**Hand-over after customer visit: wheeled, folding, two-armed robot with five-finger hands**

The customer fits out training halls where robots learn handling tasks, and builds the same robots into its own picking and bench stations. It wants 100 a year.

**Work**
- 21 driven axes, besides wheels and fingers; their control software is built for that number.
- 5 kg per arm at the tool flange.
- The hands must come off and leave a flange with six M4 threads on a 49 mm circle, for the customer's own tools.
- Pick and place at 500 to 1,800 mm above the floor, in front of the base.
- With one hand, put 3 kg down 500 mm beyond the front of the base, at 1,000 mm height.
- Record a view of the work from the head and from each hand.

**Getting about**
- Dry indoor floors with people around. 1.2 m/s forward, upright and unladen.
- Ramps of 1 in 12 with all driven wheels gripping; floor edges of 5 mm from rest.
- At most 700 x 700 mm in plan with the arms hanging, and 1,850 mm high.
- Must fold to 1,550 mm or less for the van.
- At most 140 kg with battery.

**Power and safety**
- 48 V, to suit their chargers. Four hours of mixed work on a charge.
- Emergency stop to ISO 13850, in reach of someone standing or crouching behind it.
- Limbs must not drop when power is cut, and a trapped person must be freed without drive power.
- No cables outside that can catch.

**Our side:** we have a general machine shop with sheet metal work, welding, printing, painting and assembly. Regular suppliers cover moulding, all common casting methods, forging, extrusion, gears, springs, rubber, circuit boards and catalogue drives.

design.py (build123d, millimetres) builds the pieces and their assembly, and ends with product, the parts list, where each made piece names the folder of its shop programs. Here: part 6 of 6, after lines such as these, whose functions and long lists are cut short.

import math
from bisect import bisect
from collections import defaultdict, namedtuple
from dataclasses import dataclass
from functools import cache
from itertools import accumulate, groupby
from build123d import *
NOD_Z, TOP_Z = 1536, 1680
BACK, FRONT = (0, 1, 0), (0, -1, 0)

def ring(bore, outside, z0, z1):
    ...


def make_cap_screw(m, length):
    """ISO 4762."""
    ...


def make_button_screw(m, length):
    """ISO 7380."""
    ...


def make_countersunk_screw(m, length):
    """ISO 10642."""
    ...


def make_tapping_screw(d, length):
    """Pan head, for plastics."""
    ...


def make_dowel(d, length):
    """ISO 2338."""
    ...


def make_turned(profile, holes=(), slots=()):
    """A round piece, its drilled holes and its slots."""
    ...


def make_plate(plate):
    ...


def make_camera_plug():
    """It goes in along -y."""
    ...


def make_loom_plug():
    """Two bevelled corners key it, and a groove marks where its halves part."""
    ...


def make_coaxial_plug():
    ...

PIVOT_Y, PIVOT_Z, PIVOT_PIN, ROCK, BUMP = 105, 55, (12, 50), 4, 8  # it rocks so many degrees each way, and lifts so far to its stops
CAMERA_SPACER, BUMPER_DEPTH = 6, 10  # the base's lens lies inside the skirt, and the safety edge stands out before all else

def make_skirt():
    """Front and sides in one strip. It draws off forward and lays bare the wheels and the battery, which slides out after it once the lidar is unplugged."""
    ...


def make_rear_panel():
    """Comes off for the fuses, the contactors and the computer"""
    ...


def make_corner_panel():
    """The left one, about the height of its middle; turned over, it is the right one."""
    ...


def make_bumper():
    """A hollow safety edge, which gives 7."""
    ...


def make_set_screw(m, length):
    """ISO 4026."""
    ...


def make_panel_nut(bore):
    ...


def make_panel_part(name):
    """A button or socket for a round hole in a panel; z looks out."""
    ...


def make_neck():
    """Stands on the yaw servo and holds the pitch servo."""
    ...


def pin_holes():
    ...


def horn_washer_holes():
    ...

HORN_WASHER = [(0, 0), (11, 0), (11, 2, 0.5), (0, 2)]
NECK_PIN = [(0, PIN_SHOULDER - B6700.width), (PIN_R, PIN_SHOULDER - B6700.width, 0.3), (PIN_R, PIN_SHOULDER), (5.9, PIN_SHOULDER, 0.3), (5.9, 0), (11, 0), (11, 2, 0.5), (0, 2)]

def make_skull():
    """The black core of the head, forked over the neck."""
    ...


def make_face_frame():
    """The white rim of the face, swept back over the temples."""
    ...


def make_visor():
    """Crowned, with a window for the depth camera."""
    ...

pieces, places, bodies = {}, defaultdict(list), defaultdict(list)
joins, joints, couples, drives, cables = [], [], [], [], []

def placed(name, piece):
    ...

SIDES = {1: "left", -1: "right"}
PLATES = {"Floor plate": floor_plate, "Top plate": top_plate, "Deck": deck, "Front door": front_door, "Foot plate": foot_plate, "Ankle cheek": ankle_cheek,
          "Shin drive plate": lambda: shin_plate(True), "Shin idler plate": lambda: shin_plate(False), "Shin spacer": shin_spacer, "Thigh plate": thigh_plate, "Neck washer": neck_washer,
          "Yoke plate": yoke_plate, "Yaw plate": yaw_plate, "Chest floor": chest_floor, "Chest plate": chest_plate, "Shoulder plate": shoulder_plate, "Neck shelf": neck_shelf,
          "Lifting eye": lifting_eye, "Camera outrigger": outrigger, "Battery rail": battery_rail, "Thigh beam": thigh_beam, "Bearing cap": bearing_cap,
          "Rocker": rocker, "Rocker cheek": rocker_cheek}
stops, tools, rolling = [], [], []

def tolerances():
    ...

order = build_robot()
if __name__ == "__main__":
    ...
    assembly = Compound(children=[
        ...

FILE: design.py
        *placed("Neck", make_neck()),  # Neck
        *placed("Neck washer", make_plate(PLATES["Neck washer"]())),  # Neck washer
        *placed("Skull", make_skull()),  # Skull
        *placed("Horn washer", make_turned(HORN_WASHER, horn_washer_holes())),  # Horn washer
        *placed("Neck pin", make_turned(NECK_PIN, pin_holes())),  # Neck pin
        *placed("Face frame", make_face_frame()),  # Face frame
        *placed("Visor", make_visor()),  # Visor
        *placed("Skirt", make_skirt()),  # Skirt
        *placed("Corner panel", make_corner_panel()),  # Corner panel
        *placed("Front door", make_plate(PLATES["Front door"]())),  # Front door
        *placed("Camera spacer", make_turned(ring(2.2, 4, 0, CAMERA_SPACER))),  # Camera spacer
        *placed("Bumper", make_bumper()),  # Bumper
        *placed("Rear panel", make_rear_panel()),  # Rear panel
        *placed("Stop button", make_panel_part("Stop button")),  # Stop button
        *placed("Panel nut M22", make_panel_nut(22)),  # Panel nut M22
        *placed("Power button", make_panel_part("Power button")),  # Power button
        *placed("Reset button", make_panel_part("Reset button")),  # Reset button
        *placed("Release button", make_panel_part("Release button")),  # Release button
        *placed("Panel nut M19", make_panel_nut(19)),  # Panel nut M19
        *placed("Charge socket", make_panel_part("Charge socket")),  # Charge socket
        *placed("Panel nut M24", make_panel_nut(24)),  # Panel nut M24
        *placed("Data socket", make_panel_part("Data socket")),  # Data socket
        *placed("Antenna", make_panel_part("Antenna")),  # Antenna
        *placed("Panel nut M16", make_panel_nut(16)),  # Panel nut M16
        *placed("Brake button", make_panel_part("Brake button")),  # Brake button
        *placed("Loom plug", make_loom_plug()),  # Loom plug
        *placed("Coaxial plug", make_coaxial_plug()),  # Coaxial plug
        *placed("Camera plug", make_camera_plug()),  # Camera plug
        *placed("Button screw M2.5x16", make_button_screw(2.5, 16)),  # Button screw M2.5x16
        *placed("Button screw M3x8", make_button_screw(3, 8)),  # Button screw M3x8
        *placed("Button screw M3x10", make_button_screw(3, 10)),  # Button screw M3x10
        *placed("Button screw M3x16", make_button_screw(3, 16)),  # Button screw M3x16
        *placed("Button screw M4x8", make_button_screw(4, 8)),  # Button screw M4x8
        *placed("Button screw M4x16", make_button_screw(4, 16)),  # Button screw M4x16
        *placed("Button screw M4x20", make_button_screw(4, 20)),  # Button screw M4x20
        *placed("Button screw M5x16", make_button_screw(5, 16)),  # Button screw M5x16
        *placed("Button screw M5x20", make_button_screw(5, 20)),  # Button screw M5x20
        *placed("Button screw M8x25", make_button_screw(8, 25)),  # Button screw M8x25
        *placed("Screw M2x6", make_cap_screw(2, 6)),  # Screw M2x6
        *placed("Screw M2x12", make_cap_screw(2, 12)),  # Screw M2x12
        *placed("Screw M2.5x10", make_cap_screw(2.5, 10)),  # Screw M2.5x10
        *placed("Screw M2.5x12", make_cap_screw(2.5, 12)),  # Screw M2.5x12
        *placed("Screw M2.5x20", make_cap_screw(2.5, 20)),  # Screw M2.5x20
        *placed("Screw M2.5x25", make_cap_screw(2.5, 25)),  # Screw M2.5x25

        *placed("Screw M3x6", make_cap_screw(3, 6)),  # Screw M3x6
        *placed("Screw M3x8", make_cap_screw(3, 8)),  # Screw M3x8
        *placed("Screw M3x10", make_cap_screw(3, 10)),  # Screw M3x10
        *placed("Screw M3x12", make_cap_screw(3, 12)),  # Screw M3x12
        *placed("Screw M3x20", make_cap_screw(3, 20)),  # Screw M3x20
        *placed("Screw M3x25", make_cap_screw(3, 25)),  # Screw M3x25
        *placed("Screw M4x10", make_cap_screw(4, 10)),  # Screw M4x10
        *placed("Screw M4x16", make_cap_screw(4, 16)),  # Screw M4x16
        *placed("Screw M4x30", make_cap_screw(4, 30)),  # Screw M4x30
        *placed("Screw M4x50", make_cap_screw(4, 50)),  # Screw M4x50
        *placed("Screw M5x12", make_cap_screw(5, 12)),  # Screw M5x12
        *placed("Screw M5x16", make_cap_screw(5, 16)),  # Screw M5x16
        *placed("Screw M5x20", make_cap_screw(5, 20)),  # Screw M5x20
        *placed("Screw M5x25", make_cap_screw(5, 25)),  # Screw M5x25
        *placed("Screw M6x16", make_cap_screw(6, 16)),  # Screw M6x16
        *placed("Screw M6x20", make_cap_screw(6, 20)),  # Screw M6x20
        *placed("Screw M6x25", make_cap_screw(6, 25)),  # Screw M6x25
        *placed("Screw M6x30", make_cap_screw(6, 30)),  # Screw M6x30
        *placed("Screw M8x12", make_cap_screw(8, 12)),  # Screw M8x12
        *placed("Screw M8x25", make_cap_screw(8, 25)),  # Screw M8x25
        *placed("Countersunk screw M2.5x8", make_countersunk_screw(2.5, 8)),  # Countersunk screw M2.5x8
        *placed("Countersunk screw M2.5x40", make_countersunk_screw(2.5, 40)),  # Countersunk screw M2.5x40
        *placed("Countersunk screw M3x10", make_countersunk_screw(3, 10)),  # Countersunk screw M3x10
        *placed("Countersunk screw M3x16", make_countersunk_screw(3, 16)),  # Countersunk screw M3x16
        *placed("Countersunk screw M6x20", make_countersunk_screw(6, 20)),  # Countersunk screw M6x20
        *placed("Countersunk screw M6x25", make_countersunk_screw(6, 25)),  # Countersunk screw M6x25
        *placed("Set screw M3x5", make_set_screw(3, 5)),  # Set screw M3x5
        *placed("Set screw M8x12", make_set_screw(8, 12)),  # Set screw M8x12
        *placed("Tapping screw 2.2x9.5", make_tapping_screw(2.2, 9.5)),  # Tapping screw 2.2x9.5
        *placed("Tapping screw 2.9x13", make_tapping_screw(2.9, 13)),  # Tapping screw 2.9x13
        *placed("Tapping screw 2.9x25", make_tapping_screw(2.9, 25)),  # Tapping screw 2.9x25
        *placed("Dowel 2.5x16", make_dowel(2.5, 16)),  # Dowel 2.5x16
        *placed("Dowel 2.5x24", make_dowel(2.5, 24)),  # Dowel 2.5x24
        *placed("Dowel 3x10", make_dowel(3, 10)),  # Dowel 3x10
        *placed("Dowel 3x18", make_dowel(3, 18)),  # Dowel 3x18
        *placed("Dowel 3x20", make_dowel(3, 20)),  # Dowel 3x20
        *placed("Dowel 3x24", make_dowel(3, 24)),  # Dowel 3x24
        *placed("Dowel 4x24", make_dowel(4, 24)),  # Dowel 4x24
        *placed("Dowel 4x32", make_dowel(4, 32)),  # Dowel 4x32
        *placed("Dowel 5x20", make_dowel(5, 20)),  # Dowel 5x20
        *placed("Dowel 12x50", make_dowel(*PIVOT_PIN)),  # Dowel 12x50
    ])

    def both_arms(**angles):
        return {f"{word} {name.replace('_', ' ')}": angle for word in SIDES.values() for name, angle in angles.items()}

    def hands(grip):
        return both_arms(index_finger=grip, middle_finger=grip, ring_finger=grip, little_finger=grip, thumb_swing=grip, thumb_bend=grip / 5)

    product = {
        "name": "RealMan RS-01 wheeled folding dual-arm robot", "yearly": 100,
        # Every screw in metal goes in with thread locker, which is not among the joins
        "pieces": pieces, "bodies": bodies, "joins": joins, "tolerances": tolerances(),
        # A range is the joint's own. The controller also keeps the hands off the thighs, leans the shin before the knee passes 130 degrees, and keeps the centre of mass within 110 of
        # the base's middle, and at most 50 behind it, so that all six wheels stay down and ankle and knee stay under their mean rating; ranges can't depend on each other here
        # On a ramp, which the tilt sensor shows, the controller keeps the trunk upright and the arms down.
        # The base speeds up at 0.5 m/s2. It runs at 1.5 m/s only forward and with the centre of mass within 40 of its middle, and otherwise at 0.3 m/s; a stop then takes 0.9 m or 60.
        "joints": joints, "stops": stops, "couples": couples,
        # A strain wave drive is rated at the lesser of what its reducer bears and its motor's torque times its ratio times 0.75; the peak is there for two seconds, to speed up.
        "drives": drives, "tools": tools, "rolls": {"along": list(FRONT), "wheels": rolling},
        # Battery rail, 48 V 45 A peak: battery with its 60 A fuse -> plug -> power board, with a fuse for each branch; the charge socket feeds it 20 A through a 25 A fuse.
        # Logic rail, 48 V 3 A, fused 5 A, behind the power button: computer (base camera and tilt sensor on USB, lidar and the rear panel's socket on Ethernet, two Wi-Fi antennas) and safety relay; 12 V 0.5 A from the board's converter: lidar.
        #   The uncut Ethernet lead up the column also feeds the arm controller, so it stays on in a stop, with its cameras: chest, back and head on USB, each wrist on its own coaxial lead.
        # Stop circuit: both stop buttons in series, on two channels -> safety relay -> the coils of two contactors in series. Opened, they cut the drive rail, and every brake falls in.
        #   The relay tells the computer, and closes again only on the reset button, if both mirror contacts have fallen back; it first charges the rail for a second through 47 ohms.
        #   In a stop the latching release button lifts the wheel brakes from the logic rail, so that the robot can be pushed clear; the wheel driver stays off until it is out again.
        # Release rail, 48 V 1.5 A, fused 4 A, straight from the battery -> feed lead up the column -> three brake buttons on the chest's back -> the release lead of the column or of one arm -> its driver boards.
        #   While a button is held, its boards lift their brakes (the arms' 24 V coils by pulses) and short their windings, so the limb sinks slowly and can be moved by hand, with the drive rail dead.
        # Near an obstacle the lidar slows the base to 0.15 m/s. The bumper, on the wheel driver's input, then stops it within 5 and bars only the way forward.
        # Drive rail, 48 V 25 A, 45 A peak, behind the contactors, held under 56 V by the brake chopper: wheel driver, 10 A, fused 15 A -> both hub servos with their encoders and brakes, CAN from the computer;
        #   column, 15 A, 30 A peak, fused 20 A -> driver boards of ankle, knee, hip, waist roll and waist yaw in turn -> converter. CAN FD from the computer runs beside it.
        # Arm rail, 24 V 25 A, 50 A peak, from the converter, which also takes braking energy back -> fuse block: 5 A -> the arm controller's two servo ports -> both neck servos, each on four cores with CAN;
        #   and each arm, 10 A, held to 25 A peak by the controller, fused 20 A -> its seven driver boards in turn -> force sensor and hand. CAN FD from the arm controller runs beside it.
        # Each driver board reads both of its encoders, and drives its brake and its motor: rated and peak, 9.5 and 16 A in the column, 12 and 24 A in the shoulder, 7.5 and 15 A in the elbow, 2.6 and 5.2 A in the wrist.
        "cables": cables, "order": order,
        "show": [
            {"move": {"roll": 300, "neck pitch": 20, **both_arms(shoulder_lift=25, elbow=50)}, "seconds": 1.2},
            {"move": {"ankle": 48, "knee": 100, "hip": 66, **both_arms(shoulder_swing=50, upper_arm_roll=-15, elbow=45, forearm_roll=15, wrist_bend=20, wrist_tilt=-20)}, "seconds": 1.8},
            {"move": {**both_arms(shoulder_lift=8, wrist_tilt=0), **hands(50)}, "seconds": 0.8},
            {"move": {"ankle": 0, "knee": 0, "hip": 0, "neck pitch": 0, **both_arms(shoulder_swing=20, elbow=85, wrist_bend=-10)}, "seconds": 1.6},
            {"move": {"waist yaw": 50, "waist roll": 8, "neck yaw": -35, **both_arms(shoulder_swing=65, elbow=35, upper_arm_roll=0, forearm_roll=0)}, "seconds": 1.2},
            {"move": {**both_arms(shoulder_lift=25), **hands(0)}, "seconds": 0.6},
            {"move": {"waist yaw": 0, "waist roll": 0, "neck yaw": 0, **both_arms(shoulder_swing=0, shoulder_lift=0, elbow=0, wrist_bend=0)}, "seconds": 1.4}],
        "spec": {"grams": 126360, "size": [None, 570, TOP_Z], "volts": 48},
    }
